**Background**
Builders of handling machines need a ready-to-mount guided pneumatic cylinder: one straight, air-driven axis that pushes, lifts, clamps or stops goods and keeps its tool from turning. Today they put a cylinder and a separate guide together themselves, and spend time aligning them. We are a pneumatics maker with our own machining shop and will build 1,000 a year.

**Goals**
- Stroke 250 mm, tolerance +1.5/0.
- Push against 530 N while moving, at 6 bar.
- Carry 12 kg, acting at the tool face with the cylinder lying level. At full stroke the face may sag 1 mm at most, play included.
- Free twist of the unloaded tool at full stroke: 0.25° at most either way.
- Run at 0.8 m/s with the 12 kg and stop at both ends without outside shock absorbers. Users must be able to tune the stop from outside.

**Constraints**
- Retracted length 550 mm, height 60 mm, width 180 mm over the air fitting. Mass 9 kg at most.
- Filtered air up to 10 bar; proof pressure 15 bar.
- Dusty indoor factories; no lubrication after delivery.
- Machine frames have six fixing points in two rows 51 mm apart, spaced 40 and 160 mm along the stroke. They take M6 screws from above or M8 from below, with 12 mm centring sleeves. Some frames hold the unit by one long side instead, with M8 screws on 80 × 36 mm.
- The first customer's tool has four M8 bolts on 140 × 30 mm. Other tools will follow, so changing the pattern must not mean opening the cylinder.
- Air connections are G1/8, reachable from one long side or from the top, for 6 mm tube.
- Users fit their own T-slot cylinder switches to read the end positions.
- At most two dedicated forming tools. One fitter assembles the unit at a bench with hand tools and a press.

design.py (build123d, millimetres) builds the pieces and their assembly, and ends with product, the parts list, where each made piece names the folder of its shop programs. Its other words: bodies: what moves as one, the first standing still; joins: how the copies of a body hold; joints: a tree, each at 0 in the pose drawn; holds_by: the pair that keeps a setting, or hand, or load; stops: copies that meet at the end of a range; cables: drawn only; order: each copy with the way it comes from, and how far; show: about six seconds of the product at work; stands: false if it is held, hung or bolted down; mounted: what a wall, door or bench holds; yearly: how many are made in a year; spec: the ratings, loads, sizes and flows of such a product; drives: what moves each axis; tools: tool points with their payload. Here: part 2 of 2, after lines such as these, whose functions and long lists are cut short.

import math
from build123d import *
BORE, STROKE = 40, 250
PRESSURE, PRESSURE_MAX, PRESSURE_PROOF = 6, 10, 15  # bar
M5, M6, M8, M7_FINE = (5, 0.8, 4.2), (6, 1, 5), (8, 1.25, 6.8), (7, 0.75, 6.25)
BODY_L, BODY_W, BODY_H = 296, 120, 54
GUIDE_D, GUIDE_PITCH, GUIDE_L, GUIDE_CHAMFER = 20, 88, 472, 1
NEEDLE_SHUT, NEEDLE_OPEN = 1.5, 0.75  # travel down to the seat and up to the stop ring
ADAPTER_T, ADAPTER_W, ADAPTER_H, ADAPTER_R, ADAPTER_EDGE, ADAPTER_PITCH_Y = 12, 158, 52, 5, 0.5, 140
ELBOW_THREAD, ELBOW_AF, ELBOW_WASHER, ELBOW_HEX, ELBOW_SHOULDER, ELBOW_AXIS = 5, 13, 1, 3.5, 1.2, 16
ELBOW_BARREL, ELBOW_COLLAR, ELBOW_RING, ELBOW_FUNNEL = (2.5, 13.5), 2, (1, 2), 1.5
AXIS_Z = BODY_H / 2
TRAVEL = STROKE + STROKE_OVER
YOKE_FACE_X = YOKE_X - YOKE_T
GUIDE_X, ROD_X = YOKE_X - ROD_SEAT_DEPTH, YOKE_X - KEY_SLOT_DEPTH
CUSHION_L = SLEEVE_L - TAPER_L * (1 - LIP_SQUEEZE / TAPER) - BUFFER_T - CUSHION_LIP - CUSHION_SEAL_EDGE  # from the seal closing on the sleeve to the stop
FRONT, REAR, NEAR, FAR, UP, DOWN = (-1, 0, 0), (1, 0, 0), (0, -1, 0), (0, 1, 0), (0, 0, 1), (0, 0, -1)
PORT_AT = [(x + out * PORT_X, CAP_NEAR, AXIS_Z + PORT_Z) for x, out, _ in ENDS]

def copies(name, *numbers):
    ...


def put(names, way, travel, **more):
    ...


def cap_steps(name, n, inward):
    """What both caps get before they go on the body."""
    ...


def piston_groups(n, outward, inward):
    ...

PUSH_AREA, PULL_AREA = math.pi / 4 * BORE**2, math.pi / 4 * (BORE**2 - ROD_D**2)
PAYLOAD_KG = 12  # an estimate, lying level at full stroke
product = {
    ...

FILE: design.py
    "stops": [
        {"joint": "stroke", "at": 0, "between": ["Buffer-2", "Rear cap-1"]},
        {"joint": "stroke", "at": TRAVEL, "between": ["Buffer-1", "Front cap-1"]},
        *[stop for n, end in ((1, "front"), (2, "rear")) for stop in (
            {"joint": f"{end} cushion", "at": -360 * NEEDLE_SHUT / M7_FINE[1], "between": [f"Needle-{n}", f"{end.capitalize()} cap-1"]},
            {"joint": f"{end} cushion", "at": 360 * NEEDLE_OPEN / M7_FINE[1], "between": [f"Needle-{n}", f"Stop ring-{n}"]})],
    ],
    # Rated: the return force at 6 bar; peak: the return force at 10 bar. Advancing it gives 754 N and 1257 N.
    # Each cushion sweeps 942 mm2 over 19.3 mm. With the speed set by the host's exhaust throttles and the needle as it stands, it stops slide
    # and payload (16 kg) from 800 mm/s with a peak of 15 bar at 6 bar supply and 22 bar at 10 bar, and leaves about 1 J to the buffer.
    "drives": [{"joint": "stroke", "by": ["Body-1", "Piston half-1"], "rated": round(PULL_AREA * PRESSURE / 10), "peak": round(PULL_AREA * PRESSURE_MAX / 10),
                "speed": 800, "brake": False}],
    "tools": [{"on": "Adapter plate-1", "at": [YOKE_FACE_X - ADAPTER_T, 0, AXIS_Z], "payload_kg": PAYLOAD_KG}],
    # Supply: filtered air only, 1.5 to 10 bar, from the host's directional, throttle and dump valves. The rear port (elbow) advances the
    # yoke and the front port, which takes the user's second fitting, retracts it. There is no electric rail, motor, brake or board; the
    # user's switches slide into the two slots. The host guards the gap behind the yoke and the rods' way through the rear cap.
    "cables": [],
    "order": [
        {"put": ["Body-1"]},
        put(copies("Guide bush", 1, 2), FRONT, 45),  # each on the sizing mandrel
        put(copies("Guide bush", 3, 4), REAR, 140),
        put(copies("Guide wiper", 1, 2), FRONT, 10),
        put(copies("Guide wiper", 3, 4), REAR, 110),
        put("Dowel-1", FRONT, 12),
        put("Dowel-2", REAR, 12),
        {"group": "piston", "steps": [
            {"put": ["Piston rod-1"]},
            *piston_groups(1, FRONT, REAR),
            # Each O-ring goes over the thread by itself, greased and on a thimble, and meets its recess only on the plain seat
            put("@sleeve 1", REAR, 60), put("Piston O-ring-1", REAR, 40), put("@half 1", REAR, 45),
            put("Magnet-1", REAR, 35), put("Guide ring-1", REAR, 35),
            *piston_groups(2, REAR, FRONT),
            put("@half 2", REAR, 35), put("Piston O-ring-2", REAR, 25), put("@sleeve 2", REAR, 25),
            put("Piston washer-1", REAR, 25), put("Piston nut-1", REAR, 25)]},  # 18 N m (10.5 kN) by a thin-walled socket, with the rod in a collet
        put("@piston", REAR, 325),  # barrel, rod, seals and the rod bush's grooves are greased for life
        {"group": "front cap", "steps": [
            *cap_steps("Front cap", 1, REAR),
            {"group": "rod bush", "steps": [{"put": ["Rod bush-1"]}, put("Bush O-ring-1", FRONT, 8), put("Rod seal-1", FRONT, 12)]},
            put("@rod bush", REAR, 35), put("Cushion seal-1", REAR, 10)]},
        put("@front cap", FRONT, 40),
        put(copies("Cap screw", 1, 2, 3, 4), FRONT, 30),
        {"group": "rear cap", "steps": [*cap_steps("Rear cap", 2, FRONT), put("Cushion seal-2", FRONT, 10)]},
        put("@rear cap", REAR, 30),
        put(copies("Cap screw", 5, 6, 7, 8), REAR, 30),
        put(copies("Guide rod", 1, 2), FRONT, 480),
        put("Yoke-1", FRONT, 15),
        put(copies("Guide screw", 1, 2), FRONT, 35),  # 25 N m, against a key in each rod's rear end
        put("Rod screw-1", FRONT, 30),  # 10 N m, last and retracted, so that the three rods don't fight; the yoke's slot holds the rod
        put(copies("Centring sleeve", 1, 2), FRONT, 10),
        put("Adapter plate-1", FRONT, 15),
        put(copies("Adapter screw", 1, 2, 3, 4), FRONT, 30),
        put(["Elbow stud-1", "Elbow body-1", "Elbow collar-1", "Release ring-1"], NEAR, 15),
    ],
    "show": 2 * [{"move": {"stroke": TRAVEL - CUSHION_L}, "seconds": 1.0}, {"move": {"stroke": TRAVEL}, "seconds": 0.5},
                 {"move": {"stroke": CUSHION_L}, "seconds": 1.0}, {"move": {"stroke": 0}, "seconds": 0.5}],
    "stands": False,
    "mounted": ["Body-1"],
    "spec": {
        "grams": 7750,  # an estimate: 7 kg for the cylinder and 0.75 kg for the adapter plate
        "size": [GUIDE_X + GUIDE_L - YOKE_FACE_X + ADAPTER_T, None, BODY_H],
        "mates": [["Front cap-1", "G1/8"], ["Rear cap-1", "G1/8"], ["Body-1", "M8"], ["Yoke-1", "M8"]],
        # A moving load takes 70% of the thrust at 6 bar
        "work": [{"drive": "stroke", "by": "fluid", "out": "stroke", "travel": STROKE, "newtons": 530, "rated": round(PUSH_AREA * PRESSURE / 10)}],
        "loads": [{"in": "Body-1", "bar": PRESSURE_PROOF}, {"joint": "stroke", "newtons": round(PUSH_AREA * PRESSURE_MAX / 10)},
                  {"on": "Adapter plate-1", "newtons": round(9.81 * PAYLOAD_KG), "way": list(DOWN)}],
        "flows": [
            {"of": "air", "bar": PRESSURE_MAX, "in": [PORT_AT[0][0], PORT_AT[0][1] + 2, PORT_AT[0][2]], "out": [60, 0, AXIS_Z + 13], "open": {"stroke": STROKE / 2}, "bore": 3.5},
            {"of": "air", "bar": PRESSURE_MAX, "in": [PORT_AT[1][0] - ELBOW_BARREL[1], PORT_AT[1][1] - ELBOW_AXIS, PORT_AT[1][2]], "out": [250, 0, AXIS_Z + 13],
             "open": {"stroke": STROKE / 2}, "bore": 3.5},
        ],
    },
}
